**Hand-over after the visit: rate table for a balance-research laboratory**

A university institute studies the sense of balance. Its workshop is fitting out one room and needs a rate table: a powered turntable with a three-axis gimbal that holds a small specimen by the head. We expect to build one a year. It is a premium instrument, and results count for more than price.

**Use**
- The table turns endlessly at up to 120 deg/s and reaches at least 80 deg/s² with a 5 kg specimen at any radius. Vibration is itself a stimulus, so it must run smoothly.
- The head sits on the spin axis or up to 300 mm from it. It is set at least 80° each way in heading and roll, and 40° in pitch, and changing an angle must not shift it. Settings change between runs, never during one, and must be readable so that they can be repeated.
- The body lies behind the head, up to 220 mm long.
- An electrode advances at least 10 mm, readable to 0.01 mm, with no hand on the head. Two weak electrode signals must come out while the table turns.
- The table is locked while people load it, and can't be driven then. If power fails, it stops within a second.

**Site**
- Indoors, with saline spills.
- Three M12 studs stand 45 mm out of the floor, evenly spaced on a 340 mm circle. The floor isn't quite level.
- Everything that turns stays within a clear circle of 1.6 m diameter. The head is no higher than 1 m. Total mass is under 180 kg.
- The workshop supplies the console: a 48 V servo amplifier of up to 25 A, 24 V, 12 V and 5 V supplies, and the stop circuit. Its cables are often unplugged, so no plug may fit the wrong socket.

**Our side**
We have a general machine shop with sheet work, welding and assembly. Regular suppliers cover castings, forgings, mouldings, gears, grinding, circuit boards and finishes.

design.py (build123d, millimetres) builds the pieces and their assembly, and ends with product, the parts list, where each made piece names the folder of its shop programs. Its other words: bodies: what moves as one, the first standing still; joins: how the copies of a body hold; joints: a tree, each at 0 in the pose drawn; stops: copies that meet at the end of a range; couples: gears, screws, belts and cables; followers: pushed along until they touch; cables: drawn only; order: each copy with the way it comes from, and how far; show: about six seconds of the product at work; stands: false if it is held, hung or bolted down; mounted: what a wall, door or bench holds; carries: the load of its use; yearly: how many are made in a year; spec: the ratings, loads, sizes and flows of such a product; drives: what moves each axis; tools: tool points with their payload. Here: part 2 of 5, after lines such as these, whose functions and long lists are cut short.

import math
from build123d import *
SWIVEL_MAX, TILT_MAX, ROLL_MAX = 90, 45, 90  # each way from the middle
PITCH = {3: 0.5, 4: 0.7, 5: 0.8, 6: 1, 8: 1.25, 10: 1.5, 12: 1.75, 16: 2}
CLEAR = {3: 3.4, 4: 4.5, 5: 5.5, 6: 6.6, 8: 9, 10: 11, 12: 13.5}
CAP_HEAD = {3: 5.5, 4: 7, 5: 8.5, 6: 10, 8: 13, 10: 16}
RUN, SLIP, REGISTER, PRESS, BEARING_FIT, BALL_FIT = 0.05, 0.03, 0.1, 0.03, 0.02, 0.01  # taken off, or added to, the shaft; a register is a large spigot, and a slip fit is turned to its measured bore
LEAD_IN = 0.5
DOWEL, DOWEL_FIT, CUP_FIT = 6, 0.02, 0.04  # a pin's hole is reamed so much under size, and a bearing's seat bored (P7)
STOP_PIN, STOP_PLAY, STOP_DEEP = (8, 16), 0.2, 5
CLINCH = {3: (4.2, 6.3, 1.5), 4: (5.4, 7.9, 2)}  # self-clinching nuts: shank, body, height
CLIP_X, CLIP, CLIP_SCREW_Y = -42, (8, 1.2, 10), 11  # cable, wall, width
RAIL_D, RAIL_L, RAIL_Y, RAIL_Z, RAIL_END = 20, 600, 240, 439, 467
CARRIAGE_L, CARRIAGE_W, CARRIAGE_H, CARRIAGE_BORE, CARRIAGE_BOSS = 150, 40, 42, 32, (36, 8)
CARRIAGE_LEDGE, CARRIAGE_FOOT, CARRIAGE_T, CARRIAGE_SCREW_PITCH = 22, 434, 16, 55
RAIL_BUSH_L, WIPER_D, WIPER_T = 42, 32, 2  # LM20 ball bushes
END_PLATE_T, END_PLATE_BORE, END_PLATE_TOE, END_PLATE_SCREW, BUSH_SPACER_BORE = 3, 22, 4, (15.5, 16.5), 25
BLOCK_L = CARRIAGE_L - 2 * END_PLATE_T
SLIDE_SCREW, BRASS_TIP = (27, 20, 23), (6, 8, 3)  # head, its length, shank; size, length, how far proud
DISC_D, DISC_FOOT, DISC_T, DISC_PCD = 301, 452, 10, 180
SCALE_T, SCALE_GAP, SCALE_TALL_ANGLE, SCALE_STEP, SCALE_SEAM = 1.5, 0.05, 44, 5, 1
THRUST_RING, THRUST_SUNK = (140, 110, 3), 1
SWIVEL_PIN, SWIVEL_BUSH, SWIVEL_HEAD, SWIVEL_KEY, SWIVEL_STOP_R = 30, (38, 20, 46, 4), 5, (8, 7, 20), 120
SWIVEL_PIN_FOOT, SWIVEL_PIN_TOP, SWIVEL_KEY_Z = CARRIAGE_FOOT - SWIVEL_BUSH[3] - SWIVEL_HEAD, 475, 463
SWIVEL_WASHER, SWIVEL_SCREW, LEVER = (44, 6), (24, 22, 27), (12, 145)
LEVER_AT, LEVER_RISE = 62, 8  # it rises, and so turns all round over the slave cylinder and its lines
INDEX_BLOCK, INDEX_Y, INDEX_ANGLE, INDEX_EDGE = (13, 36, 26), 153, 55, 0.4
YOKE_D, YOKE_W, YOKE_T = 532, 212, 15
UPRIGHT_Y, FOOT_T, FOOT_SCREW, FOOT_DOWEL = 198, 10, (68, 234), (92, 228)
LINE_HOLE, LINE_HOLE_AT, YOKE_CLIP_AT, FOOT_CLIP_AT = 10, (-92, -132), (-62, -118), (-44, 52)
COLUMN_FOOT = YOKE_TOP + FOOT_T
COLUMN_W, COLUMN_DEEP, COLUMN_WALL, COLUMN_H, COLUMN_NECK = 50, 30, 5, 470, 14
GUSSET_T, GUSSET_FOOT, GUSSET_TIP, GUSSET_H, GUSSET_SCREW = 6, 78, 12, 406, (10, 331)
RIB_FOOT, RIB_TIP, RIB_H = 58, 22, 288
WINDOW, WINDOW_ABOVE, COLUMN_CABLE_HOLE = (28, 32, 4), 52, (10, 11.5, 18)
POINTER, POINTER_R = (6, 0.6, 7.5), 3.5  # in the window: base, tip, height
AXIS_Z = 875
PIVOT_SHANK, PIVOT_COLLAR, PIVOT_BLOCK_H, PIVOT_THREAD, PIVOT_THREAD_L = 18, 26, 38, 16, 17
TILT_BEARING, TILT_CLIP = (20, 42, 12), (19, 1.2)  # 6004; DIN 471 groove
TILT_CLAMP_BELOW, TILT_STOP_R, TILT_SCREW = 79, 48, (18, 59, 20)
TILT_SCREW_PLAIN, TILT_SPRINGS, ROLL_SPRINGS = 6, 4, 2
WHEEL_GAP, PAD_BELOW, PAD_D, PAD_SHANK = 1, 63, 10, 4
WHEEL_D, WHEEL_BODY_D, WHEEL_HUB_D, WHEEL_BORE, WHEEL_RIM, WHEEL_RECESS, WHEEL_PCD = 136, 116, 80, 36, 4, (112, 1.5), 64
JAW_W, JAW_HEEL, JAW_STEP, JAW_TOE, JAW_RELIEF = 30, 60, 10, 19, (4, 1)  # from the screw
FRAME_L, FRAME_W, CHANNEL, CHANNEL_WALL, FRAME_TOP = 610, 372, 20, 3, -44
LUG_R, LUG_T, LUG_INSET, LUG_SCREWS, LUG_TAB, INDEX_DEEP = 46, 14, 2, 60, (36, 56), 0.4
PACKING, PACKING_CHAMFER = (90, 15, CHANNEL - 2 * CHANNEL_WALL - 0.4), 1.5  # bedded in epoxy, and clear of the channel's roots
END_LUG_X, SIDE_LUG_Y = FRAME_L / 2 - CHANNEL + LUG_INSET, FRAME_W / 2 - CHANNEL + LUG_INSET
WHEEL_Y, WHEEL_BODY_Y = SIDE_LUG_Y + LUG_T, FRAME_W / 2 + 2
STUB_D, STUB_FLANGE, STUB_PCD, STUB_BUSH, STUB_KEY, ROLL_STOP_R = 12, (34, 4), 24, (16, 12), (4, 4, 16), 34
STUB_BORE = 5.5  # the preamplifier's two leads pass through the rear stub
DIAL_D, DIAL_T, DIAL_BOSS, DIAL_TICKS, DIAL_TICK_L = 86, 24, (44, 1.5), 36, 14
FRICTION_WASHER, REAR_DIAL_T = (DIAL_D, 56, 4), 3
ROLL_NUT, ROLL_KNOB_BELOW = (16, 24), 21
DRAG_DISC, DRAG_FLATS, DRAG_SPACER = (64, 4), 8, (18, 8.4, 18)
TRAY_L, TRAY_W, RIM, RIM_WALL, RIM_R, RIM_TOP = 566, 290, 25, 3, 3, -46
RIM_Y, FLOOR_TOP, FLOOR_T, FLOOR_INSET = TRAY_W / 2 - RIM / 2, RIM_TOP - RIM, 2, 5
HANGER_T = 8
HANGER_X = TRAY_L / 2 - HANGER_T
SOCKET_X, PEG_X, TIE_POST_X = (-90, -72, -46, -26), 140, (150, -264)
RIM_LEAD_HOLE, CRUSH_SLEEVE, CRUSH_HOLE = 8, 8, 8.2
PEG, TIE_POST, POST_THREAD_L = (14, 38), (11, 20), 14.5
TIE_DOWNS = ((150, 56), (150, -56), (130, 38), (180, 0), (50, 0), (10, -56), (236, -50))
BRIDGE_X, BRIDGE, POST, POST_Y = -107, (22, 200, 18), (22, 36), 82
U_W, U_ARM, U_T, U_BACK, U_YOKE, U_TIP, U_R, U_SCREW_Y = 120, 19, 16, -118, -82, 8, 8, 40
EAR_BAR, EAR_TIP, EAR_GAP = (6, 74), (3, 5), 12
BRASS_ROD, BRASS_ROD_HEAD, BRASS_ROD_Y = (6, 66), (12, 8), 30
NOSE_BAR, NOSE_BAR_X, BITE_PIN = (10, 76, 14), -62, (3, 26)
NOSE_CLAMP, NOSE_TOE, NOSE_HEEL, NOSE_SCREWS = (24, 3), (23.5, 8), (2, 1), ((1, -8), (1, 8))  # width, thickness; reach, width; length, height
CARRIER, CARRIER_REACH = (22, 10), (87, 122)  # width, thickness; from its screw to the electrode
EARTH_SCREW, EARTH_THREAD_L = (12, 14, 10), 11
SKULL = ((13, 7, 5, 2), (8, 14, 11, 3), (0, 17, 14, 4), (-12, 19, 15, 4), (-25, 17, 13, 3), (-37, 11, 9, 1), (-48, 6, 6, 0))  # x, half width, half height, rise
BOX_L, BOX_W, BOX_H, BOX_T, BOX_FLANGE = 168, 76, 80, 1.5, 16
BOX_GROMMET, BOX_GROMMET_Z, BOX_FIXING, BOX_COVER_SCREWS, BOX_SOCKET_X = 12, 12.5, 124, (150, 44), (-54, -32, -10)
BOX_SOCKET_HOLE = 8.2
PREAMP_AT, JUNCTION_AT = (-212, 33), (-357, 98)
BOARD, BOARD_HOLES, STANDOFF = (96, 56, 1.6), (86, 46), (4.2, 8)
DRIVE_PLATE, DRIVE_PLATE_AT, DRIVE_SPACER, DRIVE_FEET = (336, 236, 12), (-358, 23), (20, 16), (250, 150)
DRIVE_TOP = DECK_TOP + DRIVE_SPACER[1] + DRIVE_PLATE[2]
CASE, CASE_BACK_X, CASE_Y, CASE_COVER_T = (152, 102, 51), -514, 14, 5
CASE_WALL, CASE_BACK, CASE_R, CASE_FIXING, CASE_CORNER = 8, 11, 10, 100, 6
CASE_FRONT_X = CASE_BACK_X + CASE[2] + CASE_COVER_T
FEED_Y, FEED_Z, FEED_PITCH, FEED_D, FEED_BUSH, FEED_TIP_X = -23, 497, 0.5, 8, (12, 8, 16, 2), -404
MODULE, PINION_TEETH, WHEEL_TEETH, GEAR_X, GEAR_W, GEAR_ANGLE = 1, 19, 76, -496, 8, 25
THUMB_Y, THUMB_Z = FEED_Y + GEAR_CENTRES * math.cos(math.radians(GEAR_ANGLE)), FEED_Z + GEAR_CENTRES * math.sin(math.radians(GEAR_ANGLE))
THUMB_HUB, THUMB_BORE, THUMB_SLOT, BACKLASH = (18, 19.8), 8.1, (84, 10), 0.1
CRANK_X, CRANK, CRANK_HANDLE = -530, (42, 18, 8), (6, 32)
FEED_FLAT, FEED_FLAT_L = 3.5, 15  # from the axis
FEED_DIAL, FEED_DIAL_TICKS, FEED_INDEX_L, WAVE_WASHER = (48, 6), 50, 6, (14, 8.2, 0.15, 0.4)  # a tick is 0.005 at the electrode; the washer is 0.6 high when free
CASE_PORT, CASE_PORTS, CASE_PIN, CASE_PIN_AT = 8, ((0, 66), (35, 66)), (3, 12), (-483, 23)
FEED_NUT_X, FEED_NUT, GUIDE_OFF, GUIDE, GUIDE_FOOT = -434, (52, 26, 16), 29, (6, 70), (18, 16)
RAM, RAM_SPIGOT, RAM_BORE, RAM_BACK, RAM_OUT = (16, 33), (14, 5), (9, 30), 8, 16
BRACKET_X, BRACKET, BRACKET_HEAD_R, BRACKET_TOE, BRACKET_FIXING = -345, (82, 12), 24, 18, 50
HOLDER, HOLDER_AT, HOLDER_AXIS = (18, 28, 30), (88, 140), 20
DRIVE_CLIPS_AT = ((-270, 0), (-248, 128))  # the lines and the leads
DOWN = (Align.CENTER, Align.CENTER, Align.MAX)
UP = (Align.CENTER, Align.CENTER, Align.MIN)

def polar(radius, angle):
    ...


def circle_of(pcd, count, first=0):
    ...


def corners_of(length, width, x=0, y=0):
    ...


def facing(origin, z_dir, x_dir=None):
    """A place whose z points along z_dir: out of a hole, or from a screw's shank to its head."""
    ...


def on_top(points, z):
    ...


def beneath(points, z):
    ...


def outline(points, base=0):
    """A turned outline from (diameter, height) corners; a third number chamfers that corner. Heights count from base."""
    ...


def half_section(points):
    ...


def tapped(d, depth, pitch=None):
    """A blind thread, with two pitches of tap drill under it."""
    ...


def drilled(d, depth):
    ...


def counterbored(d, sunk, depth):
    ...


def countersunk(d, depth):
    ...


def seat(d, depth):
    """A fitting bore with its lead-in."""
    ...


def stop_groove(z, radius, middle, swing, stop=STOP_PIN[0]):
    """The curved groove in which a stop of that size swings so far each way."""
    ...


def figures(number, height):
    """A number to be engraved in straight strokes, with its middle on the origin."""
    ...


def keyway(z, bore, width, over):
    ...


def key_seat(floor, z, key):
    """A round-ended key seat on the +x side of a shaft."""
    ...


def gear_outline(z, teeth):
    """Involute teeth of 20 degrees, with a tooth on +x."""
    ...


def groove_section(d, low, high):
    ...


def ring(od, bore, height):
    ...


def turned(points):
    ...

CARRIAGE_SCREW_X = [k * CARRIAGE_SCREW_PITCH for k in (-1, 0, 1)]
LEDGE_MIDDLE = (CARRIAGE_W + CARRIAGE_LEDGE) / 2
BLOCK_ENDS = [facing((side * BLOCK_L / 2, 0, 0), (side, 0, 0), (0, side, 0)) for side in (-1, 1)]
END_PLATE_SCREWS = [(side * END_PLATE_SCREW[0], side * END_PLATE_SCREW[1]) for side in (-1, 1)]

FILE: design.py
def make_carriage_block():
    """On the rail's axis; the ledge points inward, along +y."""
    ledge_top = CARRIAGE_FOOT - RAIL_Z
    with BuildPart() as block:
        Box(BLOCK_L, CARRIAGE_W, CARRIAGE_H)
        with Locations((0, LEDGE_MIDDLE, ledge_top)):
            Box(BLOCK_L, CARRIAGE_LEDGE, CARRIAGE_H / 2 + ledge_top, align=DOWN)
        with Locations((0, -CARRIAGE_W / 2, 0)):
            Box(*CARRIAGE_BOSS, CARRIAGE_H, align=(Align.CENTER, Align.MAX, Align.CENTER))
        with Locations(*BLOCK_ENDS):
            seat(CARRIAGE_BORE, BLOCK_L)
        with Locations(*[end * Pos(x, y) for end in BLOCK_ENDS for x, y in END_PLATE_SCREWS]):
            tapped(3, 9)
        with Locations(facing((0, -CARRIAGE_W / 2 - CARRIAGE_BOSS[1], 0), (0, -1, 0))):
            drilled(10, CARRIAGE_W / 2 + CARRIAGE_BOSS[1])
        with Locations(*on_top([(x, LEDGE_MIDDLE) for x in CARRIAGE_SCREW_X], ledge_top)):
            drilled(6, CARRIAGE_H / 2 + ledge_top)
    return block.part


BUSH_SPACER_END = BLOCK_L / 2 - RAIL_BUSH_L
BUSH_SPACER_OUTLINE = outline([
    (BUSH_SPACER_BORE, -BUSH_SPACER_END), (CARRIAGE_BORE - REGISTER, -BUSH_SPACER_END, LEAD_IN), (CARRIAGE_BORE - REGISTER, BUSH_SPACER_END, LEAD_IN), (BUSH_SPACER_BORE, BUSH_SPACER_END)])


def make_bush_spacer():
    """Between a block's two ball bushes; the clamp screw passes through its wall."""
    with BuildPart() as spacer:
        revolve(half_section(BUSH_SPACER_OUTLINE), Axis.Z)
        with Locations(facing((-CARRIAGE_BORE / 2, 0, 0), (-1, 0, 0))):
            drilled(CLEAR[10], CARRIAGE_BORE / 2)
    return spacer.part


def make_end_plate():
    """It keeps a ball bush in; its toe reaches down to the rule, which is read at its face."""
    with BuildPart() as plate:
        with BuildSketch():
            with Locations((0, -END_PLATE_TOE / 2)):
                RectangleRounded(CARRIAGE_W, CARRIAGE_H + END_PLATE_TOE, 1)
            Circle(END_PLATE_BORE / 2, mode=Mode.SUBTRACT)
        extrude(amount=END_PLATE_T)
        with Locations(*on_top(END_PLATE_SCREWS, END_PLATE_T)):
            countersunk(3, END_PLATE_T)
    return plate.part


def make_wiper():
    return ring(WIPER_D, RAIL_D, WIPER_T)


CARRIAGE_SCREWS = [(x, side * (RAIL_Y - LEDGE_MIDDLE)) for side in (-1, 1) for x in CARRIAGE_SCREW_X]
INDEX_SCREWS = [(side * 10, CARRIAGE_T / 2) for side in (-1, 1)]


def make_carriage_plate():
    with BuildPart() as plate:
        Box(CARRIAGE_L, 2 * RAIL_Y - CARRIAGE_W - 0.4, CARRIAGE_T, align=UP)
        with Locations((0, 0, CARRIAGE_T)):
            drilled(THRUST_RING[0] + 0.6, THRUST_SUNK)
        with Locations(*beneath([(0, 0)], 0)):
            seat(SWIVEL_BUSH[0], CARRIAGE_T)
        with Locations((0, -SWIVEL_STOP_R, CARRIAGE_T)):
            drilled(STOP_PIN[0] - DOWEL_FIT, 11)
        with Locations(*on_top(CARRIAGE_SCREWS, CARRIAGE_T)):
            counterbored(6, 7, CARRIAGE_T)
        with Locations(*[facing((CARRIAGE_L / 2, INDEX_Y + y, z), (1, 0, 0)) for y, z in INDEX_SCREWS]):
            tapped(4, 11)
    return plate.part


def make_index_block():
    """Lying on its back; its y is upward in the product. The swivel's scale is read at its knife edge."""
    thick, width, height = INDEX_BLOCK
    edge = (CARRIAGE_L / 2 + thick) * math.tan(math.radians(INDEX_ANGLE)) - INDEX_Y
    with BuildPart() as block:
        with BuildSketch(Plane.XZ):
            Polygon((-width / 2, 0), (width / 2, 0), (width / 2, thick), (edge, thick), (edge, thick - INDEX_EDGE), align=None)
        extrude(amount=-height)
        with Locations(*on_top(INDEX_SCREWS, thick)):
            counterbored(4, 4.5, thick)
    return block.part


def tommy_outline(thread, head, head_length, shank):
    """A clamp screw: the head stands on z = 0, the shank hangs below."""
    return outline([(0, -shank), (thread, -shank, 0.6 * PITCH[thread]), (thread, 0), (head, 0, LEAD_IN), (head, head_length, 1), (0, head_length)])


def tommy_relief(thread, plain=0):
    """plain: the length under the head that has no thread."""
    return thread - 1.6 * PITCH[thread], -plain - 2 * PITCH[thread], -plain


def tommy_screw(thread, sizes, hole, hole_z, plain=0, rise=0):
    with BuildPart() as screw:
        revolve(half_section(tommy_outline(thread, *sizes)), Axis.Z)
        revolve(groove_section(*tommy_relief(thread, plain)), Axis.Z, mode=Mode.SUBTRACT)
        with Locations(Pos(0, 0, hole_z) * Rot(0, -rise, 0) * facing((sizes[0], 0, 0), (1, 0, 0))):
            drilled(hole, 2 * sizes[0])
    return screw.part


SLIDE_BAR, TILT_BAR, ROLL_BAR, EARTH_BAR = (6, 70, 10), (8, 70, 51), (6, 80, 19), (5, 80, 8)  # size, length, height on the head
LEVER_Z = 11


def make_slide_screw():
    with BuildPart() as screw:
        add(tommy_screw(10, SLIDE_SCREW, SLIDE_BAR[0] - DOWEL_FIT, SLIDE_BAR[2]))
        with Locations(*beneath([(0, 0)], -SLIDE_SCREW[2])):
            drilled(BRASS_TIP[0], BRASS_TIP[1] - BRASS_TIP[2])
    return screw.part


BRASS_TIP_OUTLINE = outline([(0, 0), (BRASS_TIP[0] + PRESS, 0, LEAD_IN), (BRASS_TIP[0] + PRESS, BRASS_TIP[1], LEAD_IN), (0, BRASS_TIP[1])])


def make_brass_tip():
    return turned(BRASS_TIP_OUTLINE)


# ======== Swivel

def make_thrust_ring():
    return ring(*THRUST_RING)


SWIVEL_PIN_OUTLINE = outline([
    (0, SWIVEL_PIN_FOOT), (SWIVEL_BUSH[2], SWIVEL_PIN_FOOT, 1), (SWIVEL_BUSH[2], SWIVEL_PIN_FOOT + SWIVEL_HEAD), (SWIVEL_PIN - RUN, SWIVEL_PIN_FOOT + SWIVEL_HEAD),
    (SWIVEL_PIN - RUN, SWIVEL_PIN_TOP, LEAD_IN), (0, SWIVEL_PIN_TOP)], SWIVEL_PIN_FOOT)
SWIVEL_KEY_SUNK, SWIVEL_THREAD_L = 4, 24


def make_swivel_pin():
    with BuildPart() as pin:
        revolve(half_section(SWIVEL_PIN_OUTLINE), Axis.Z)
        with Locations((0, 0, SWIVEL_PIN_TOP - SWIVEL_PIN_FOOT)):
            tapped(12, SWIVEL_THREAD_L)
        extrude(key_seat(SWIVEL_PIN / 2 - SWIVEL_KEY_SUNK, SWIVEL_KEY_Z - SWIVEL_PIN_FOOT, SWIVEL_KEY), amount=10, mode=Mode.SUBTRACT)
    return pin.part


DISC_SCREWS = circle_of(DISC_PCD, 6, 30)
SWIVEL_KEY_OVER = SWIVEL_KEY[1] - SWIVEL_KEY_SUNK + 0.3


def make_swivel_disc():
    with BuildPart() as disc:
        Cylinder(DISC_D / 2, DISC_T, align=UP)
        with Locations(*beneath([(0, 0)], 0)):
            seat(SWIVEL_PIN, DISC_T)
        extrude(keyway(0, SWIVEL_PIN, SWIVEL_KEY[0], SWIVEL_KEY_OVER), amount=DISC_T, mode=Mode.SUBTRACT)
        extrude(stop_groove(0, SWIVEL_STOP_R, -90, SWIVEL_MAX), amount=STOP_DEEP, mode=Mode.SUBTRACT)
        with Locations(*beneath(DISC_SCREWS, 0)):
            counterbored(6, 6.2, DISC_T)
    return disc.part


SCALE_R = DISC_D / 2 + SCALE_GAP
SCALE_TICKS = [(INDEX_ANGLE + a, 8 if a % 30 == 0 else 5) for a in range(-SWIVEL_MAX, SWIVEL_MAX + 1, SCALE_STEP)]  # angle and length


def make_swivel_scale():
    """A band round the disc that rises to the top of the base at its two bulges; the seam is at the back."""
    band = lambda height: half_section([(SCALE_R, 0), (SCALE_R + SCALE_T, 0), (SCALE_R + SCALE_T, height), (SCALE_R, height)])
    spans = ((DISC_T - 0.3, -180 + SCALE_SEAM / 2, 180 - SCALE_SEAM / 2), (DISC_T + YOKE_T, -SCALE_TALL_ANGLE, SCALE_TALL_ANGLE),
             (DISC_T + YOKE_T, 180 - SCALE_TALL_ANGLE, 180 - SCALE_SEAM / 2), (DISC_T + YOKE_T, -180 + SCALE_SEAM / 2, -180 + SCALE_TALL_ANGLE))
    with BuildPart() as scale_band:
        for height, start, end in spans:
            revolve(Rot(0, 0, start) * band(height), Axis.Z, end - start)
        for length in (5, 8):
            with Locations(*[Rot(0, 0, a) * Pos(SCALE_R + SCALE_T, 0, 1) for a, tick in SCALE_TICKS if tick == length]):
                Box(0.6, 0.2, length, align=UP, mode=Mode.SUBTRACT)
        for angle, tick in SCALE_TICKS:
            if tick == 8:  # on the side of its mark that the index block leaves in view
                extrude(Rot(0, 0, angle - SCALE_STEP / 2) * facing((SCALE_R + SCALE_T + 0.3, 0, 5), (1, 0, 0), (0, 1, 0)) * figures(INDEX_ANGLE - angle, 4), amount=-0.6, mode=Mode.SUBTRACT)
    return scale_band.part


FOOT_SCREWS, FOOT_DOWELS = corners_of(2 * FOOT_SCREW[0], 2 * FOOT_SCREW[1]), corners_of(2 * FOOT_DOWEL[0], 2 * FOOT_DOWEL[1])
HOLDER_SCREWS = [(HOLDER_AT[0], HOLDER_AT[1] + side * 8) for side in (-1, 1)]


def clip_screw(at):
    """Where the screw of a clip stands whose leads run along x, with its tab toward -y."""
    return at[0], at[1] - CLIP_SCREW_Y


def make_yoke_base():
    with BuildPart() as base:
        with BuildSketch():
            Circle(YOKE_D / 2)
            Rectangle(YOKE_W, YOKE_D, mode=Mode.INTERSECT)
            Circle(DISC_D / 2 - 0.2)
            Circle(SWIVEL_PIN / 2 + 0.4, mode=Mode.SUBTRACT)
            Rectangle(SWIVEL_PIN / 2 + SWIVEL_KEY_OVER + 0.4, SWIVEL_KEY[0] + 1, align=(Align.MIN, Align.CENTER), mode=Mode.SUBTRACT)  # clears the key
        extrude(amount=YOKE_T)
        for size, places in ((8, FOOT_SCREWS), (DOWEL - DOWEL_FIT, FOOT_DOWELS), (4, [clip_screw(YOKE_CLIP_AT)])):
            with Locations(*on_top(places, YOKE_T)):
                drilled(size, YOKE_T)
        with Locations(*on_top([LINE_HOLE_AT], YOKE_T), *beneath([LINE_HOLE_AT], 0)):  # the microdrive's lines come up here from under the yoke's sweep
            seat(LINE_HOLE, YOKE_T)
        with Locations(*beneath(DISC_SCREWS, 0)):
            tapped(6, 10)
        with Locations(*beneath(HOLDER_SCREWS, 0)):
            countersunk(4, YOKE_T)
    return base.part


def make_swivel_washer():
    return ring(SWIVEL_WASHER[0], CLEAR[12], SWIVEL_WASHER[1])


def make_swivel_screw():
    with BuildPart() as screw:
        add(tommy_screw(12, SWIVEL_SCREW, LEVER[0], LEVER_Z, rise=LEVER_RISE))
        with Locations((0, 0, SWIVEL_SCREW[1])):
            drilled(5, SWIVEL_SCREW[1] - LEVER_Z)
    return screw.part


LEVER_OUTLINE = outline([(0, -SWIVEL_SCREW[0] / 2), (LEVER[0] - RUN, -SWIVEL_SCREW[0] / 2, 1), (LEVER[0] - RUN, LEVER[1], 2), (0, LEVER[1])])


def make_swivel_lever():
    return turned(LEVER_OUTLINE)


# ======== Uprights; their y points outward from the inner face

def make_foot():
    with BuildPart() as foot:
        with BuildSketch():
            with Locations((0, -UPRIGHT_Y)):
                Circle(YOKE_D / 2)
            Rectangle(YOKE_W, YOKE_D, align=(Align.CENTER, Align.MIN), mode=Mode.INTERSECT)
        extrude(amount=FOOT_T)
        for size, (x, y) in ((CLEAR[8], FOOT_SCREW), (DOWEL, FOOT_DOWEL)):
            with Locations(*on_top([(side * x, y - UPRIGHT_Y) for side in (-1, 1)], FOOT_T)):
                drilled(size, FOOT_T)
        with Locations((*clip_screw(FOOT_CLIP_AT), FOOT_T)):
            drilled(4, FOOT_T)
    return foot.part


PIVOT_H = AXIS_Z - COLUMN_FOOT


def make_column():
    """The tilt wheel is read at the pointer in its window."""
    inner_face = Plane((0, 0, 0), x_dir=(1, 0, 0), z_dir=(0, -1, 0))
    (base, tip, height), sill = POINTER, PIVOT_H + WINDOW_ABOVE - WINDOW[1] / 2
    with BuildPart() as column:
        with BuildSketch():
            Rectangle(COLUMN_W, COLUMN_DEEP, align=(Align.CENTER, Align.MIN))
            with Locations((0, COLUMN_WALL)):
                Rectangle(COLUMN_W - 2 * COLUMN_WALL, COLUMN_DEEP, align=(Align.CENTER, Align.MIN), mode=Mode.SUBTRACT)
        extrude(amount=COLUMN_H)
        with Locations((0, COLUMN_NECK, GUSSET_H)):
            Box(COLUMN_W, COLUMN_DEEP, COLUMN_H, align=(Align.CENTER, Align.MIN, Align.MIN), mode=Mode.SUBTRACT)
        with BuildSketch(inner_face) as openings:
            with Locations((0, PIVOT_H + WINDOW_ABOVE)):
                RectangleRounded(*WINDOW)
            with Locations((0, sill)):
                Polygon((-base / 2, 0), (base / 2, 0), (tip / 2, height), (-tip / 2, height), align=None, mode=Mode.SUBTRACT)
            fillet(openings.vertices().filter_by(lambda v: abs(abs(v.X) - base / 2) < 0.01), POINTER_R)
            for size, x, z in ((PIVOT_SHANK, 0, PIVOT_H), (CLEAR[6], 0, PIVOT_H - TILT_STOP_R), (DOWEL, 0, PIVOT_H - PAD_BELOW), (CLEAR[8], 0, PIVOT_H - TILT_CLAMP_BELOW), COLUMN_CABLE_HOLE):
                with Locations((x, z)):
                    Circle(size / 2)
        extrude(amount=-COLUMN_WALL, mode=Mode.SUBTRACT)
    return column.part


def tapered_plate(foot, tip, height):
    with BuildPart() as plate:
        with BuildSketch() as flat:
            Polygon((0, 0), (foot, 0), (tip, height), (0, height), align=None)
            fillet(flat.vertices().group_by(Axis.Y)[-1].sort_by(Axis.X)[-1], 4)
        extrude(amount=GUSSET_T)
    return plate.part


def make_gusset():
    with BuildPart() as gusset:
        add(tapered_plate(GUSSET_FOOT, GUSSET_TIP, GUSSET_H))
        with Locations((*GUSSET_SCREW, GUSSET_T)):
            drilled(5, GUSSET_T)
    return gusset.part


def make_rib():
    return tapered_plate(RIB_FOOT, RIB_TIP, RIB_H)


def make_pivot_block():
    thick = COLUMN_DEEP - COLUMN_WALL
    with BuildPart() as block:
        Box(COLUMN_W - 2 * COLUMN_WALL - 0.3, PIVOT_BLOCK_H, thick, align=UP)
        with Locations(*beneath([(0, 0)], 0)):
            seat(PIVOT_SHANK, thick)
    return block.part


# The pivot pin's heights count outward from the column's inner face.
BEARING_BACK, BEARING_FRONT = WHEEL_Y - UPRIGHT_Y, WHEEL_Y - UPRIGHT_Y - TILT_BEARING[2]
PIVOT_OUTLINE = outline([
    (0, BEARING_FRONT - 3.5), (TILT_BEARING[0] + BALL_FIT, BEARING_FRONT - 3.5, LEAD_IN), (TILT_BEARING[0] + BALL_FIT, BEARING_BACK), (PIVOT_COLLAR, BEARING_BACK), (PIVOT_COLLAR, 0, LEAD_IN),
    (PIVOT_SHANK - SLIP, 0), (PIVOT_SHANK - SLIP, COLUMN_DEEP - 5, LEAD_IN), (PIVOT_THREAD, COLUMN_DEEP - 5), (PIVOT_THREAD, COLUMN_DEEP + PIVOT_THREAD_L, 1.2), (0, COLUMN_DEEP + PIVOT_THREAD_L)])
PIVOT_GROOVES = [(TILT_CLIP[0], BEARING_FRONT - TILT_CLIP[1] - 0.1, BEARING_FRONT), (13, COLUMN_DEEP - 5, COLUMN_DEEP - 1)]


def make_pivot_pin():
    with BuildPart() as pin:
        revolve(half_section(PIVOT_OUTLINE), Axis.Z)
        for groove in PIVOT_GROOVES:
            revolve(groove_section(*groove), Axis.Z, mode=Mode.SUBTRACT)
    return pin.part


def make_tilt_screw():
    """It pulls through disc springs: eased by half a turn, the clamp still drags more than frame and payload weigh."""
    return tommy_screw(8, TILT_SCREW, TILT_BAR[0] - DOWEL_FIT, TILT_BAR[2], TILT_SCREW_PLAIN)


PAD_OUTLINE = outline([(0, RUN - WHEEL_GAP), (PAD_D, RUN - WHEEL_GAP), (PAD_D, 0), (DOWEL + PRESS, 0), (DOWEL + PRESS, PAD_SHANK, LEAD_IN), (0, PAD_SHANK)])


def make_clamp_pad():
    """In the column, opposite the jaw's toe."""
    return turned(PAD_OUTLINE)


JAW_T = UPRIGHT_Y - WHEEL_BODY_Y
JAW_TOE_T = JAW_T - WHEEL_GAP - WHEEL_RIM


def make_clamp_jaw():
    """Its heel bears on the column and its toe on the wheel's rim; the screw pulls between them."""
    with BuildPart() as jaw:
        with BuildSketch(Plane.YZ):
            Polygon((-JAW_HEEL, 0), (JAW_TOE, 0), (JAW_TOE, JAW_TOE_T), (JAW_STEP, JAW_TOE_T), (JAW_STEP, JAW_T - JAW_RELIEF[1]),
                    (JAW_RELIEF[0] - JAW_HEEL, JAW_T - JAW_RELIEF[1]), (JAW_RELIEF[0] - JAW_HEEL, JAW_T), (-JAW_HEEL, JAW_T), align=None)
        extrude(amount=JAW_W / 2, both=True)
        with Locations((0, 0, JAW_T)):
            drilled(8, JAW_T)
    return jaw.part


# ======== Frame

LUG_SCREW_INSET = LUG_INSET + LUG_T / 2
LUG_SCREW_X = (-LUG_SCREWS / 2, LUG_SCREWS / 2)


def channel(start, end, start_mitred, end_mitred):
    """Along x, with the back of its web on y = 0 and its flanges toward +y; start and end are measured on the web's back."""
    with BuildPart() as bar:
        with BuildSketch(Plane.XY.offset(-CHANNEL / 2)):
            Polygon((start, 0), (end, 0), (end + CHANNEL * end_mitred, CHANNEL), (start - CHANNEL * start_mitred, CHANNEL), align=None)
        extrude(amount=CHANNEL)
        with Locations((0, CHANNEL_WALL, 0)):
            Box(2 * FRAME_L, CHANNEL, CHANNEL - 2 * CHANNEL_WALL, align=(Align.CENTER, Align.MIN, Align.CENTER), mode=Mode.SUBTRACT)
        with Locations(*on_top([(x, LUG_SCREW_INSET) for x in LUG_SCREW_X], CHANNEL / 2)):
            drilled(CLEAR[5], CHANNEL)
    return bar.part


NEAR_SIDE = (CHANNEL - FRAME_L / 2, FRAME_L / 2 - CHANNEL, True, True)
FAR_SIDE = (-FRAME_L / 2, FRAME_L / 2, False, False)
FRAME_END = (CHANNEL - FRAME_W / 2, FRAME_W / 2 - CHANNEL, True, False)


def make_near_side():
    return channel(*NEAR_SIDE)


def make_far_side():
    return channel(*FAR_SIDE)


def make_frame_end():
    return channel(*FRAME_END)


def make_packing():
    length, width, height = PACKING
    with BuildPart() as packing:
        Box(length, width, height, align=(Align.CENTER, Align.MIN, Align.CENTER))
        chamfer(packing.edges().filter_by(Axis.X).group_by(Axis.Y)[0], PACKING_CHAMFER)
        with Locations(*on_top([(x, LUG_SCREW_INSET - CHANNEL_WALL) for x in LUG_SCREW_X], height / 2)):
            drilled(CLEAR[5], height)
    return packing.part


def lug_outline(foot, tab=None):
    """Round about the origin, with straight flanks down to its foot."""
    with BuildSketch() as flat:
        Circle(LUG_R)
        Rectangle(2 * LUG_R, LUG_R + 1, align=(Align.CENTER, Align.MAX))
        with Locations((0, foot)):
            Rectangle(4 * LUG_R, LUG_R, align=(Align.CENTER, Align.MAX), mode=Mode.SUBTRACT)
        if tab:
            Rectangle(*tab, align=(Align.CENTER, Align.MIN))
            fillet(flat.vertices().filter_by(lambda v: abs(abs(v.X) - tab[0] / 2) < 0.01 and v.Y < tab[1] - 1), 7)
    return flat.sketch


LUG_FEET = [facing((x, FRAME_TOP, LUG_T / 2), (0, -1, 0)) for x in LUG_SCREW_X]
WHEEL_SCREWS = circle_of(WHEEL_PCD, 3, 90)


def make_pivot_lug():
    with BuildPart() as lug:
        extrude(lug_outline(FRAME_TOP), amount=LUG_T)
        with Locations((0, 0, LUG_T)):
            seat(TILT_BEARING[1] - DOWEL_FIT, TILT_BEARING[2])
            drilled(WHEEL_BORE, LUG_T)
        with Locations(*on_top(WHEEL_SCREWS, LUG_T)):
            drilled(5, LUG_T)
        with Locations(*LUG_FEET):
            tapped(5, 12)
    return lug.part


def make_front_lug():
    with BuildPart() as lug:
        extrude(lug_outline(FRAME_TOP), amount=LUG_T)
        with Locations((0, LUG_R, 0)):  # the front dial's index
            Box(1, 2 * INDEX_DEEP, LUG_T, align=UP, mode=Mode.SUBTRACT)
        with Locations((0, 0, LUG_T)):
            seat(STUB_BUSH[0], LUG_T)
        with Locations(*LUG_FEET):
            tapped(5, 12)
    return lug.part


def make_rear_lug():
    """Its tab is the index of the rear dial; z = LUG_T faces the tray."""
    with BuildPart() as lug:
        extrude(lug_outline(FRAME_TOP, LUG_TAB), amount=LUG_T)
        with Locations((0, 0, LUG_T)):
            seat(STUB_BUSH[0], LUG_T)
        extrude(stop_groove(LUG_T, ROLL_STOP_R, 90, ROLL_MAX), amount=-STOP_DEEP, mode=Mode.SUBTRACT)
        with Locations((0, -ROLL_KNOB_BELOW, LUG_T)):
            drilled(8, LUG_T)
        with Locations((0, (LUG_R + LUG_TAB[1]) / 2, LUG_T)):
            Box(1, LUG_TAB[1] - LUG_R, INDEX_DEEP, align=DOWN, mode=Mode.SUBTRACT)
        with Locations(*LUG_FEET):
            tapped(5, 12)
    return lug.part


WHEEL_T = UPRIGHT_Y - WHEEL_Y - WHEEL_GAP
WHEEL_FACE = WHEEL_T - WHEEL_RECESS[1]
WHEEL_OUTLINE = outline([
    (WHEEL_BORE, 0), (WHEEL_HUB_D, 0, LEAD_IN), (WHEEL_HUB_D, WHEEL_BODY_Y - WHEEL_Y), (WHEEL_BODY_D, WHEEL_BODY_Y - WHEEL_Y, LEAD_IN), (WHEEL_BODY_D, WHEEL_T - WHEEL_RIM),
    (WHEEL_D, WHEEL_T - WHEEL_RIM, LEAD_IN), (WHEEL_D, WHEEL_T, LEAD_IN), (WHEEL_RECESS[0], WHEEL_T), (WHEEL_RECESS[0], WHEEL_FACE), (WHEEL_BORE, WHEEL_FACE, LEAD_IN)])
WHEEL_TICKS = [(90 + a, 44 if a % 15 == 0 else 48, 53) for a in range(-TILT_MAX, TILT_MAX + 1, 5)]  # angle, inner and outer radius


def make_tilt_wheel():
    with BuildPart() as wheel:
        revolve(half_section(WHEEL_OUTLINE), Axis.Z)
        with Locations(*on_top(WHEEL_SCREWS, WHEEL_FACE)):
            countersunk(5, WHEEL_FACE)
        extrude(stop_groove(WHEEL_FACE, TILT_STOP_R, -90, TILT_MAX, CAP_HEAD[6]), amount=1 - STOP_DEEP, mode=Mode.SUBTRACT)
        with BuildSketch(Plane.XY.offset(WHEEL_FACE)):
            for angle, inner, outer in WHEEL_TICKS:
                SlotCenterPoint(polar((inner + outer) / 2, angle), polar(outer, angle), 1)
        extrude(amount=-0.3, mode=Mode.SUBTRACT)
        for angle, inner, outer in WHEEL_TICKS:
            if inner == 44:  # on the rim, where the clamp never reaches
                extrude(Rot(0, 0, angle - 90) * Pos(0, (WHEEL_RECESS[0] + WHEEL_D) / 4, WHEEL_T) * figures(90 - angle, 5), amount=-0.3, mode=Mode.SUBTRACT)
    return wheel.part


# ======== Tray

def rim_tube(length, top_holes=(), side_holes=(), screws=()):
    """Along x, mitred, long side toward +y."""
    with BuildPart() as tube:
        with BuildSketch(Plane.YZ):
            RectangleRounded(RIM, RIM, RIM_R)
            Rectangle(RIM - 2 * RIM_WALL, RIM - 2 * RIM_WALL, mode=Mode.SUBTRACT)
        extrude(amount=length / 2, both=True)
        with BuildSketch():
            Polygon((length / 2 + 1, RIM / 2 + 1), (-length / 2 - 1, RIM / 2 + 1), (RIM + 1 - length / 2, -RIM / 2 - 1), (length / 2 - RIM - 1, -RIM / 2 - 1), align=None)
        extrude(amount=RIM, both=True, mode=Mode.INTERSECT)
        for size, x in top_holes:
            with Locations((x, 0, RIM / 2)):
                drilled(size, RIM_WALL)
        for size, x in side_holes:
            with Locations(facing((x, -RIM / 2, 0), (0, -1, 0))):
                drilled(size, RIM_WALL)
        for x in screws:
            with Locations((x, 0, RIM / 2)):
                drilled(CRUSH_HOLE, RIM)
    return tube.part


CRUSH_SLEEVE_OUTLINE = outline([(CLEAR[5], 0), (CRUSH_SLEEVE, 0, 0.3), (CRUSH_SLEEVE, RIM, 0.3), (CLEAR[5], RIM)])


def make_crush_sleeve():
    return turned(CRUSH_SLEEVE_OUTLINE)


def make_socket_rim():
    return rim_tube(TRAY_L, [(8, x) for x in SOCKET_X], [(RIM_LEAD_HOLE, PREAMP_AT[0])], [PEG_X])  # the sockets' threads are M8 x 0.75


def make_post_rim():
    return rim_tube(TRAY_L, screws=[-x for x in TIE_POST_X])


def make_end_rim():
    return rim_tube(TRAY_W, side_holes=[(3, 0)])  # vent


POSTS = [(BRIDGE_X, side * POST_Y) for side in (-1, 1)]
POST_SCREWS = [(x, y + side * 10) for x, y in POSTS for side in (-1, 1)]
RIM_POSTS = [(PEG_X, RIM_Y), *[(x, -RIM_Y) for x in TIE_POST_X]]
PREAMP_SCREWS = [(PREAMP_AT[0], PREAMP_AT[1] + side * BOX_FIXING / 2) for side in (-1, 1)]


def make_tray_floor():
    with BuildPart() as floor:
        with BuildSketch():
            RectangleRounded(TRAY_L - 2 * FLOOR_INSET, TRAY_W - 2 * FLOOR_INSET, 3)
        extrude(amount=FLOOR_T)
        for size, places in ((CLEAR[5], POST_SCREWS + RIM_POSTS), (CLINCH[4][0], [*PREAMP_SCREWS, *TIE_DOWNS])):
            with Locations(*on_top(places, FLOOR_T)):
                drilled(size, FLOOR_T)
    return floor.part


STUB_SCREWS = circle_of(STUB_PCD, 3, -90)


def make_hanger():
    with BuildPart() as hanger:
        extrude(lug_outline(RIM_TOP), amount=HANGER_T)
        for size, places in ((STUB_D, [(0, 0)]), (4, STUB_SCREWS), (STOP_PIN[0] - DOWEL_FIT, [(0, ROLL_STOP_R)])):
            with Locations(*on_top(places, HANGER_T)):
                drilled(size, HANGER_T)
    return hanger.part


# The stubs' heights count outward from the hanger's inner face.
DIAL_SEAT = END_LUG_X + LUG_T + FRICTION_WASHER[2] - HANGER_X
DIAL_FACE = DIAL_SEAT + DIAL_T + DIAL_BOSS[1]
STUB_KEY_Z, STUB_KEY_SUNK, STUB_THREAD_L = DIAL_SEAT + 11, 2.5, 14
STUB_HEAD = [(0, -STUB_FLANGE[1]), (STUB_FLANGE[0], -STUB_FLANGE[1], LEAD_IN), (STUB_FLANGE[0], 0), (STUB_D - RUN, 0)]
FRONT_STUB_OUTLINE = outline([*STUB_HEAD, (STUB_D - RUN, DIAL_FACE - 3, LEAD_IN), (8, DIAL_FACE - 3), (8, DIAL_FACE + STUB_THREAD_L, 0.8), (0, DIAL_FACE + STUB_THREAD_L)])

FRONT_STUB_RELIEF = (6, DIAL_FACE - 3, DIAL_FACE - 0.5)
DRAG_SEAT = END_LUG_X + LUG_T - HANGER_X
REAR_STUB_L, DRAG_FLAT_L = DRAG_SEAT + DRAG_DISC[1] + 1, DRAG_DISC[1] + 2
REAR_STUB_OUTLINE = outline([(STUB_BORE, -STUB_FLANGE[1], LEAD_IN), *STUB_HEAD[1:], (STUB_D - RUN, REAR_STUB_L, LEAD_IN), (STUB_BORE, REAR_STUB_L, LEAD_IN)])


def make_rear_stub():
    with BuildPart() as stub:
        revolve(half_section(REAR_STUB_OUTLINE), Axis.Z)
        with Locations(*[(0, side * (DRAG_FLATS + STUB_D) / 2, REAR_STUB_L) for side in (-1, 1)]):
            Box(STUB_D, STUB_D, DRAG_FLAT_L, align=DOWN, mode=Mode.SUBTRACT)
        with Locations(*on_top(STUB_SCREWS, 0)):
            drilled(CLEAR[4], STUB_FLANGE[1])
    return stub.part


def make_front_stub():
    with BuildPart() as stub:
        revolve(half_section(FRONT_STUB_OUTLINE), Axis.Z)
        revolve(groove_section(*FRONT_STUB_RELIEF), Axis.Z, mode=Mode.SUBTRACT)
        extrude(key_seat(STUB_D / 2 - STUB_KEY_SUNK, STUB_KEY_Z, STUB_KEY), amount=5, mode=Mode.SUBTRACT)
        with Locations(*on_top(STUB_SCREWS, 0)):
            drilled(CLEAR[4], STUB_FLANGE[1])
    return stub.part


WASHER_SPIGOT = (FRICTION_WASHER[1] - 0.4, 3)
DIAL_OUTLINE = outline([
    (STUB_D, -WASHER_SPIGOT[1], LEAD_IN), (WASHER_SPIGOT[0], -WASHER_SPIGOT[1], LEAD_IN), (WASHER_SPIGOT[0], 0), (DIAL_D, 0, LEAD_IN), (DIAL_D, DIAL_T, 1), (DIAL_BOSS[0], DIAL_T),
    (DIAL_BOSS[0], DIAL_T + DIAL_BOSS[1], LEAD_IN), (STUB_D, DIAL_T + DIAL_BOSS[1])])
STUB_KEY_OVER = STUB_KEY[1] - STUB_KEY_SUNK + 0.3
DIAL_FLUTE, DIAL_FLUTE_DEEP = 4, 0.4
DIAL_FLUTES = circle_of(DIAL_D + DIAL_FLUTE - 2 * DIAL_FLUTE_DEEP, DIAL_TICKS)
ROLL_TICKS = [(a, 4.5 if a % 10 == 0 else 3) for a in range(-ROLL_MAX, ROLL_MAX + 1, 5)]  # angle from the top, and length


def make_front_dial():
    with BuildPart() as dial:
        revolve(half_section(DIAL_OUTLINE), Axis.Z)
        extrude(keyway(-WASHER_SPIGOT[1], STUB_D, STUB_KEY[0], STUB_KEY_OVER), amount=2 * DIAL_T, mode=Mode.SUBTRACT)
        with Locations(*on_top(DIAL_FLUTES, DIAL_T)):
            drilled(DIAL_FLUTE, DIAL_TICK_L)
        for length in (3, 4.5):
            with Locations(*[Rot(0, 0, a) * Pos(0, DIAL_D / 2, 0) for a, tick in ROLL_TICKS if tick == length]):
                Box(0.3, 0.8, length, align=UP, mode=Mode.SUBTRACT)
        for a in range(-ROLL_MAX, ROLL_MAX + 1, 30):
            extrude(Rot(0, 0, a) * facing((0, DIAL_D / 2 + 0.5, 7), (0, 1, 0), (1, 0, 0)) * figures(-a, 3), amount=-1, mode=Mode.SUBTRACT)
    return dial.part


def make_friction_washer():
    return ring(*FRICTION_WASHER)


def make_thrust_washer():
    return ring(FRICTION_WASHER[0], STUB_D + 0.4, FRICTION_WASHER[2])


REAR_DIAL_FLUTES = DIAL_FLUTES[:DIAL_TICKS // 2 + 1]


def make_rear_dial():
    with BuildPart() as dial:
        add(ring(DIAL_D, STUB_D + 0.4, REAR_DIAL_T))
        with Locations((0, ROLL_STOP_R, REAR_DIAL_T)):
            drilled(STOP_PIN[0] + 0.4, REAR_DIAL_T)
        with Locations(*on_top(REAR_DIAL_FLUTES, REAR_DIAL_T)):
            drilled(DIAL_FLUTE, REAR_DIAL_T)
    return dial.part


def make_drag_disc():
    """It slides on the rear stub's flats. The knob pinches it to the back of the lug, and so puts no thrust on tray or frame."""
    with BuildPart() as disc:
        with BuildSketch():
            Circle(DRAG_DISC[0] / 2)
        extrude(amount=DRAG_DISC[1])
        with BuildSketch():
            Circle(STUB_D / 2 + REGISTER)
            Rectangle(2 * STUB_D, DRAG_FLATS + 2 * REGISTER, mode=Mode.INTERSECT)
        extrude(amount=DRAG_DISC[1], mode=Mode.SUBTRACT)
        extrude(stop_groove(0, ROLL_KNOB_BELOW, -90, ROLL_MAX + 3, CLEAR[8]), amount=DRAG_DISC[1], mode=Mode.SUBTRACT)
    return disc.part


ROLL_NUT_THREAD_L = 12


def make_roll_nut():
    with BuildPart() as nut:
        revolve(half_section(post_outline(*ROLL_NUT)), Axis.Z)
        with Locations(*beneath([(0, 0)], 0)):
            tapped(8, ROLL_NUT_THREAD_L)
        with Locations(facing((ROLL_NUT[0] / 2, 0, ROLL_BAR[2]), (1, 0, 0))):
            drilled(ROLL_BAR[0] - DOWEL_FIT, ROLL_NUT[0])
    return nut.part


def post_outline(size, height):
    return outline([(0, 0), (size, 0, LEAD_IN), (size, height, 1), (0, height)])


def rim_post(sizes):
    with BuildPart() as post:
        revolve(half_section(post_outline(*sizes)), Axis.Z)
        with Locations(*beneath([(0, 0)], 0)):
            tapped(5, POST_THREAD_L)
    return post.part


def make_peg():
    return rim_post(PEG)


def make_tie_post():
    return rim_post(TIE_POST)


# ======== Head holder

POST_H = U_T / 2 - FLOOR_TOP
U_SCREWS = [(BRIDGE_X, side * U_SCREW_Y) for side in (-1, 1)]
EAR_SCREWS = [(0, side * (U_W - U_ARM) / 2) for side in (-1, 1)]
BRASS_ROD_THREAD = (5, 10)


def make_bridge_post():
    with BuildPart() as post:
        Box(*POST, POST_H, align=UP)
        with Locations(*beneath([(0, y - POST_Y) for x, y in POST_SCREWS[2:]], 0), Pos(0, 0, POST_H)):
            tapped(5, 12)
    return post.part


def make_bridge():
    with BuildPart() as bridge:
        Box(*BRIDGE, align=UP)
        with Locations(*on_top([(0, y) for x, y in POSTS + U_SCREWS], BRIDGE[2])):
            counterbored(5, 6, BRIDGE[2])
        with Locations(facing((0, BRIDGE[1] / 2, BRIDGE[2] / 2), (0, 1, 0))):
            tapped(6, EARTH_THREAD_L)
        with Locations((0, 0, BRIDGE[2])):
            drilled(6, BRIDGE[2])
    return bridge.part


def make_carrier():
    """Stowed along the bridge. Swung over the head, it takes the slave cylinder, whose cap is then its locknut."""
    (width, thick), (near, far) = CARRIER, CARRIER_REACH
    with BuildPart() as carrier:
        with BuildSketch():
            SlotCenterPoint((-far / 2, 0), (0, 0), width)
            SlotCenterPoint((-(near + far) / 2, 0), (-near, 0), CLEAR[6], mode=Mode.SUBTRACT)
        extrude(amount=thick)
        with Locations((0, 0, thick)):
            drilled(10, thick)
    return carrier.part


def make_earth_screw():
    return tommy_screw(6, EARTH_SCREW, EARTH_BAR[0] - DOWEL_FIT, EARTH_BAR[2])


def make_head_frame():
    with BuildPart() as frame:
        with BuildSketch(Plane.XY.offset(-U_T / 2)) as plan:
            with Locations((U_BACK, 0)):
                Rectangle(U_TIP - U_BACK, U_W, align=(Align.MIN, Align.CENTER))
            with Locations((U_YOKE, 0)):
                Rectangle(U_TIP - U_YOKE, U_W - 2 * U_ARM, align=(Align.MIN, Align.CENTER), mode=Mode.SUBTRACT)
            fillet(plan.vertices().filter_by(lambda v: abs(v.X - U_YOKE) < 0.01), U_R - 1)
        extrude(amount=U_T)
        with Locations(*on_top(U_SCREWS, U_T / 2)):
            drilled(5, U_T)
        with Locations(facing((0, U_W / 2, 0), (0, 1, 0))):
            drilled(EAR_BAR[0], U_W)
        with Locations(*on_top(EAR_SCREWS, U_T / 2)):
            drilled(4, U_T / 2)
        with Locations(*[facing((U_YOKE, side * BRASS_ROD_Y, 0), (1, 0, 0)) for side in (-1, 1)]):
            tapped(BRASS_ROD_THREAD[0], BRASS_ROD_THREAD[1] + 2)
    return frame.part


EAR_BAR_OUTLINE = outline([(0, 0), (EAR_TIP[0] - 0.2, 0, LEAD_IN), (EAR_TIP[0] - 0.2, EAR_TIP[1] + 1), (EAR_BAR[0] - RUN, EAR_TIP[1] + 7), (EAR_BAR[0] - RUN, EAR_BAR[1], LEAD_IN), (0, EAR_BAR[1])])


def make_ear_bar():
    return turned(EAR_BAR_OUTLINE)


BRASS_ROD_OUTLINE = outline([
    (0, -BRASS_ROD_THREAD[1]), (BRASS_ROD_THREAD[0], -BRASS_ROD_THREAD[1], LEAD_IN), (BRASS_ROD_THREAD[0], 0), (BRASS_ROD[0], 0), (BRASS_ROD[0], BRASS_ROD[1]),
    (BRASS_ROD_THREAD[0], BRASS_ROD[1]), (BRASS_ROD_THREAD[0], BRASS_ROD[1] + BRASS_ROD_HEAD[1], LEAD_IN), (0, BRASS_ROD[1] + BRASS_ROD_HEAD[1])])
BRASS_ROD_RELIEFS = [(3.8, -1.5, 0), (3.8, BRASS_ROD[1], BRASS_ROD[1] + 1.5)]


def make_brass_rod():
    with BuildPart() as rod:
        revolve(half_section(BRASS_ROD_OUTLINE), Axis.Z)
        for groove in BRASS_ROD_RELIEFS:
            revolve(groove_section(*groove), Axis.Z, mode=Mode.SUBTRACT)
    return rod.part


def make_rod_knob():
    with BuildPart() as knob:
        revolve(half_section(post_outline(*BRASS_ROD_HEAD)), Axis.Z)
        Hole(BRASS_ROD_THREAD[0] / 2)
    return knob.part


def make_nose_bar():
    thick, width, height = NOSE_BAR
    with BuildPart() as bar:
        Box(*NOSE_BAR)
        for size, y in ((BRASS_ROD[0] + 0.2, -BRASS_ROD_Y), (BITE_PIN[0] - DOWEL_FIT, 0), (BRASS_ROD[0] + 0.2, BRASS_ROD_Y)):
            with Locations(facing((thick / 2, y, 0), (1, 0, 0))):
                drilled(size, thick)
        with Locations((0, BRASS_ROD_Y, height / 2)):
            drilled(4, height / 2)
        with Locations(*on_top(NOSE_SCREWS, height / 2)):
            drilled(3, height)
    return bar.part


NOSE_CLAMP_TOP = NOSE_HEEL[1] + NOSE_CLAMP[1]


def make_nose_clamp():
    """Its heel stands on the nose bar, and its toe holds the snout down on the bite pin."""
    back, half, (reach, toe) = NOSE_BAR[0] / 2, NOSE_CLAMP[0] / 2, NOSE_TOE
    with BuildPart() as clamp:
        with BuildSketch():
            Polygon((-back, -half), (back, -half), (reach, -toe / 2), (reach, toe / 2), (back, half), (-back, half), align=None)
        extrude(amount=NOSE_CLAMP_TOP)
        with Locations((NOSE_HEEL[0] - back, 0, 0)):
            Box(2 * reach, 2 * half, NOSE_HEEL[1], align=(Align.MIN, Align.CENTER, Align.MIN), mode=Mode.SUBTRACT)
        with Locations(*on_top(NOSE_SCREWS, NOSE_CLAMP_TOP)):
            drilled(CLEAR[3], NOSE_CLAMP_TOP)
    return clamp.part


def make_skull():
    """The specimen: a head phantom with sockets for the ear bars and the bite pin."""
    with BuildPart() as skull:
        for x, half_width, half_height, rise in SKULL:
            with BuildSketch(Plane.YZ.offset(x)):
                with Locations((0, rise)):
                    Ellipse(half_width, half_height)
        loft()
        with Locations(*[facing((0, side * (EAR_GAP + 10), 0), (0, side, 0)) for side in (-1, 1)]):
            drilled(EAR_TIP[0], 10)
        with Locations(facing((SKULL[-1][0], 0, 0), (-1, 0, 0))):
            drilled(BITE_PIN[0] + 0.2, 8)
        with Locations((NOSE_BAR_X + NOSE_TOE[0] + 0.5, 0, NOSE_BAR[2] / 2 + NOSE_HEEL[1])):  # where the nose clamp bears
            Box(20, 20, 10, align=(Align.MAX, Align.CENTER, Align.MIN), mode=Mode.SUBTRACT)
    return skull.part


# ======== Boxes

BOX_BASE_W, BOX_BASE_H = BOX_W - 4 * BOX_T, BOX_H - BOX_T


def make_box_base():
    """A floor, two ends and two flanges turned inward."""
    with BuildPart() as base:
        with BuildSketch(Plane.XZ):
            with Locations((0, BOX_BASE_H / 2)):
                RectangleRounded(BOX_L, BOX_BASE_H, 2 * BOX_T)
                RectangleRounded(BOX_L - 2 * BOX_T, BOX_BASE_H - 2 * BOX_T, BOX_T, mode=Mode.SUBTRACT)
            with Locations((0, BOX_BASE_H)):
                Rectangle(BOX_L - 2 * BOX_FLANGE, BOX_H, mode=Mode.SUBTRACT)
        extrude(amount=BOX_BASE_W / 2, both=True)
        with Locations(facing((BOX_L / 2, 0, BOX_GROMMET_Z), (1, 0, 0))):
            drilled(BOX_GROMMET, BOX_L)
        with Locations(*on_top(corners_of(*BOX_COVER_SCREWS), BOX_BASE_H)):
            drilled(CLINCH[3][0], BOX_T)
        for size, places in ((STANDOFF[0], corners_of(*BOARD_HOLES)), (CLEAR[4], [(side * BOX_FIXING / 2, 0) for side in (-1, 1)])):
            with Locations(*on_top(places, BOX_T)):
                drilled(size, BOX_T)
    return base.part


BOX_COVER_H = BOX_H - 0.5


def box_cover(sockets):
    """A U, with the outside of its top on z = 0."""
    with BuildPart() as cover:
        with BuildSketch(Plane.YZ):
            with Locations((0, -BOX_H)):
                RectangleRounded(BOX_W, 2 * BOX_H, 2 * BOX_T)
                RectangleRounded(BOX_W - 2 * BOX_T, 2 * BOX_H - 2 * BOX_T, BOX_T, mode=Mode.SUBTRACT)
            Rectangle(2 * BOX_W, BOX_COVER_H, align=(Align.CENTER, Align.MAX), mode=Mode.INTERSECT)
        extrude(amount=BOX_L / 2, both=True)
        with Locations(*on_top(corners_of(*BOX_COVER_SCREWS), 0)):
            drilled(CLEAR[3], BOX_T)
        for x in sockets:
            with Locations((x, 0, 0)):
                drilled(BOX_SOCKET_HOLE, BOX_T)
    return cover.part


def make_preamp_cover():
    return box_cover(())


def make_junction_cover():
    return box_cover(BOX_SOCKET_X)


# ======== Microdrive; case, cover, nut and bracket lie with their z along the product's x and their y upward

CASE_SCREWS = [(CASE_BACK_X + CASE[2] / 2 + 12, CASE_Y + side * CASE_FIXING / 2) for side in (-1, 1)]
BRACKET_SCREWS = [(BRACKET_X + BRACKET[1] / 2, FEED_Y + side * BRACKET_FIXING / 2) for side in (-1, 1)]
JUNCTION_SCREWS = [(JUNCTION_AT[0] + side * BOX_FIXING / 2, JUNCTION_AT[1]) for side in (-1, 1)]
FEED_SCALE_AT = (FEED_NUT_X + FEED_NUT[2] + (RAM_OUT - RAM_BACK) / 2, FEED_Y + FEED_NUT[1] / 2 - FEED_NUT[0])  # the middle of the nut's travel, flush with its side
FEED_SCALE_SCREWS = [(FEED_SCALE_AT[0] + side * 15, FEED_SCALE_AT[1] - 12) for side in (-1, 1)]
on_drive_plate = lambda points: [(x - DRIVE_PLATE_AT[0], y - DRIVE_PLATE_AT[1]) for x, y in points]


def make_drive_plate():
    thick = DRIVE_PLATE[2]
    with BuildPart() as plate:
        with BuildSketch():
            RectangleRounded(*DRIVE_PLATE[:2], 4)
        extrude(amount=thick)
        with Locations(*on_top(corners_of(*DRIVE_FEET), thick)):
            drilled(6, thick)
        for size, places in ((5, CASE_SCREWS), (6, BRACKET_SCREWS)):
            with Locations(*beneath(on_drive_plate(places), 0)):
                countersunk(size, thick)
        with Locations(*on_top(on_drive_plate([*JUNCTION_SCREWS, *FEED_SCALE_SCREWS, *map(clip_screw, DRIVE_CLIPS_AT)]), thick)):
            drilled(4, thick)
    return plate.part


FEED_AT, THUMB_AT = (FEED_Y - CASE_Y, FEED_Z - DRIVE_TOP), (THUMB_Y - CASE_Y, THUMB_Z - DRIVE_TOP)
GUIDE_AT = (FEED_AT[0] - GUIDE_OFF, FEED_AT[1])
FEED_INDEX = [(FEED_AT[0], FEED_AT[1] + FEED_DIAL[0] / 2 + y) for y in (0, FEED_INDEX_L)]
CASE_COVER_SCREWS = corners_of(CASE[0] - 2 * CASE_CORNER, CASE[1] - 2 * CASE_CORNER, 0, CASE[1] / 2)


def make_gear_case():
    width, height, depth = CASE
    with BuildPart() as case:
        Box(width, height, depth, align=(Align.CENTER, Align.MIN, Align.MIN))
        with BuildSketch(Plane.XY.offset(depth)):
            with Locations((0, height / 2)):
                RectangleRounded(width - 2 * CASE_WALL, height - 2 * CASE_WALL, CASE_R + 1)
        extrude(amount=CASE_BACK - depth, mode=Mode.SUBTRACT)
        with BuildSketch(Plane((THUMB_AT[0], height, GEAR_X + GEAR_W / 2 - CASE_BACK_X), x_dir=(1, 0, 0), z_dir=(0, 1, 0))):
            RectangleRounded(*THUMB_SLOT, 3.5)
        extrude(amount=-CASE_WALL, mode=Mode.SUBTRACT)
        with Locations((*FEED_AT, CASE_BACK)):
            seat(FEED_BUSH[0], CASE_BACK)
        with Locations((*THUMB_AT, CASE_BACK)):
            drilled(6, CASE_BACK)
        with Locations(*on_top(CASE_COVER_SCREWS, depth)):
            tapped(3, 9)
        with Locations(*[facing((y - CASE_Y, 0, x - CASE_BACK_X), (0, -1, 0)) for x, y in CASE_SCREWS]):
            drilled(5, CASE_WALL)
        with Locations(facing((CASE_PIN_AT[1] - CASE_Y, height, CASE_PIN_AT[0] - CASE_BACK_X), (0, 1, 0))):
            drilled(CASE_PIN[0] - DOWEL_FIT, CASE_WALL)
        with BuildSketch():  # the feed dial's index
            SlotCenterPoint(Vector(*FEED_INDEX[0]) / 2 + Vector(*FEED_INDEX[1]) / 2, FEED_INDEX[1], 1)
        extrude(amount=INDEX_DEEP, mode=Mode.SUBTRACT)
    return case.part


def make_case_cover():
    with BuildPart() as cover:
        Box(*CASE[:2], CASE_COVER_T, align=(Align.CENTER, Align.MIN, Align.MIN))
        with Locations(*on_top(CASE_COVER_SCREWS, CASE_COVER_T)):
            countersunk(3, CASE_COVER_T)
        for size, place in ((FEED_BUSH[0], FEED_AT), (GUIDE[0] - DOWEL_FIT, GUIDE_AT), *[(CASE_PORT, port) for port in CASE_PORTS]):
            with Locations((*place, CASE_COVER_T)):
                drilled(size, CASE_COVER_T)
    return cover.part


PINION_D = MODULE * (PINION_TEETH + 2)
FEED_BODY = (CASE_BACK_X + CASE_BACK + FEED_BUSH[3] + RUN, CASE_BACK_X + CASE[2] - FEED_BUSH[3] - RUN)
FEED_OUTLINE = outline([
    (0, CRANK_X), (FEED_D - RUN, CRANK_X, LEAD_IN), (FEED_D - RUN, FEED_BODY[0]), (14, FEED_BODY[0], LEAD_IN), (14, GEAR_X - 1), (PINION_D, GEAR_X - 1), (PINION_D, GEAR_X + GEAR_W + 1), (14, GEAR_X + GEAR_W + 1),
    (14, FEED_BODY[1], LEAD_IN), (FEED_D - RUN, FEED_BODY[1]), (FEED_D - RUN, FEED_TIP_X, 0.6), (0, FEED_TIP_X)], GEAR_X)
FEED_RELIEF = (6.4, CASE_FRONT_X + 8 - GEAR_X, CASE_FRONT_X + 10 - GEAR_X)


def make_feed_screw():
    """Pinion and M8 x 0.5 screw in one."""
    with BuildPart() as screw:
        revolve(half_section(FEED_OUTLINE), Axis.Z)
        revolve(groove_section(*FEED_RELIEF), Axis.Z, mode=Mode.SUBTRACT)
        with Locations((0, 0, -1)):
            Cylinder(PINION_D, GEAR_W + 2, align=UP, mode=Mode.SUBTRACT)
        extrude(gear_outline(-1, PINION_TEETH), amount=GEAR_W + 2, dir=(0, 0, 1))
        with Locations((FEED_FLAT, 0, CRANK_X - GEAR_X)):  # for the dial and the crank's set screw
            Box(FEED_D, FEED_D, FEED_FLAT_L, align=(Align.MIN, Align.CENTER, Align.MIN), mode=Mode.SUBTRACT)
    return screw.part


THUMB_D = MODULE * (WHEEL_TEETH + 2)
THUMB_FOOT = CASE_BACK_X + CASE_BACK + 0.1 - GEAR_X
THUMB_OUTLINE = outline([(THUMB_BORE, THUMB_FOOT), (THUMB_HUB[0], THUMB_FOOT, LEAD_IN), (THUMB_HUB[0], 0), (THUMB_D, 0), (THUMB_D, GEAR_W), (THUMB_HUB[0], GEAR_W), (THUMB_HUB[0], THUMB_FOOT + THUMB_HUB[1], LEAD_IN), (THUMB_BORE, THUMB_FOOT + THUMB_HUB[1])])


def make_thumb_wheel():
    with BuildPart() as wheel:
        extrude(gear_outline(0, WHEEL_TEETH), amount=GEAR_W, dir=(0, 0, 1))
        with Locations((0, 0, THUMB_FOOT)):
            Cylinder(THUMB_HUB[0] / 2, THUMB_HUB[1], align=UP)
        ends = wheel.edges().group_by(Axis.Z)
        chamfer(ends[0] + ends[-1], LEAD_IN)
        Hole(THUMB_BORE / 2)
    return wheel.part
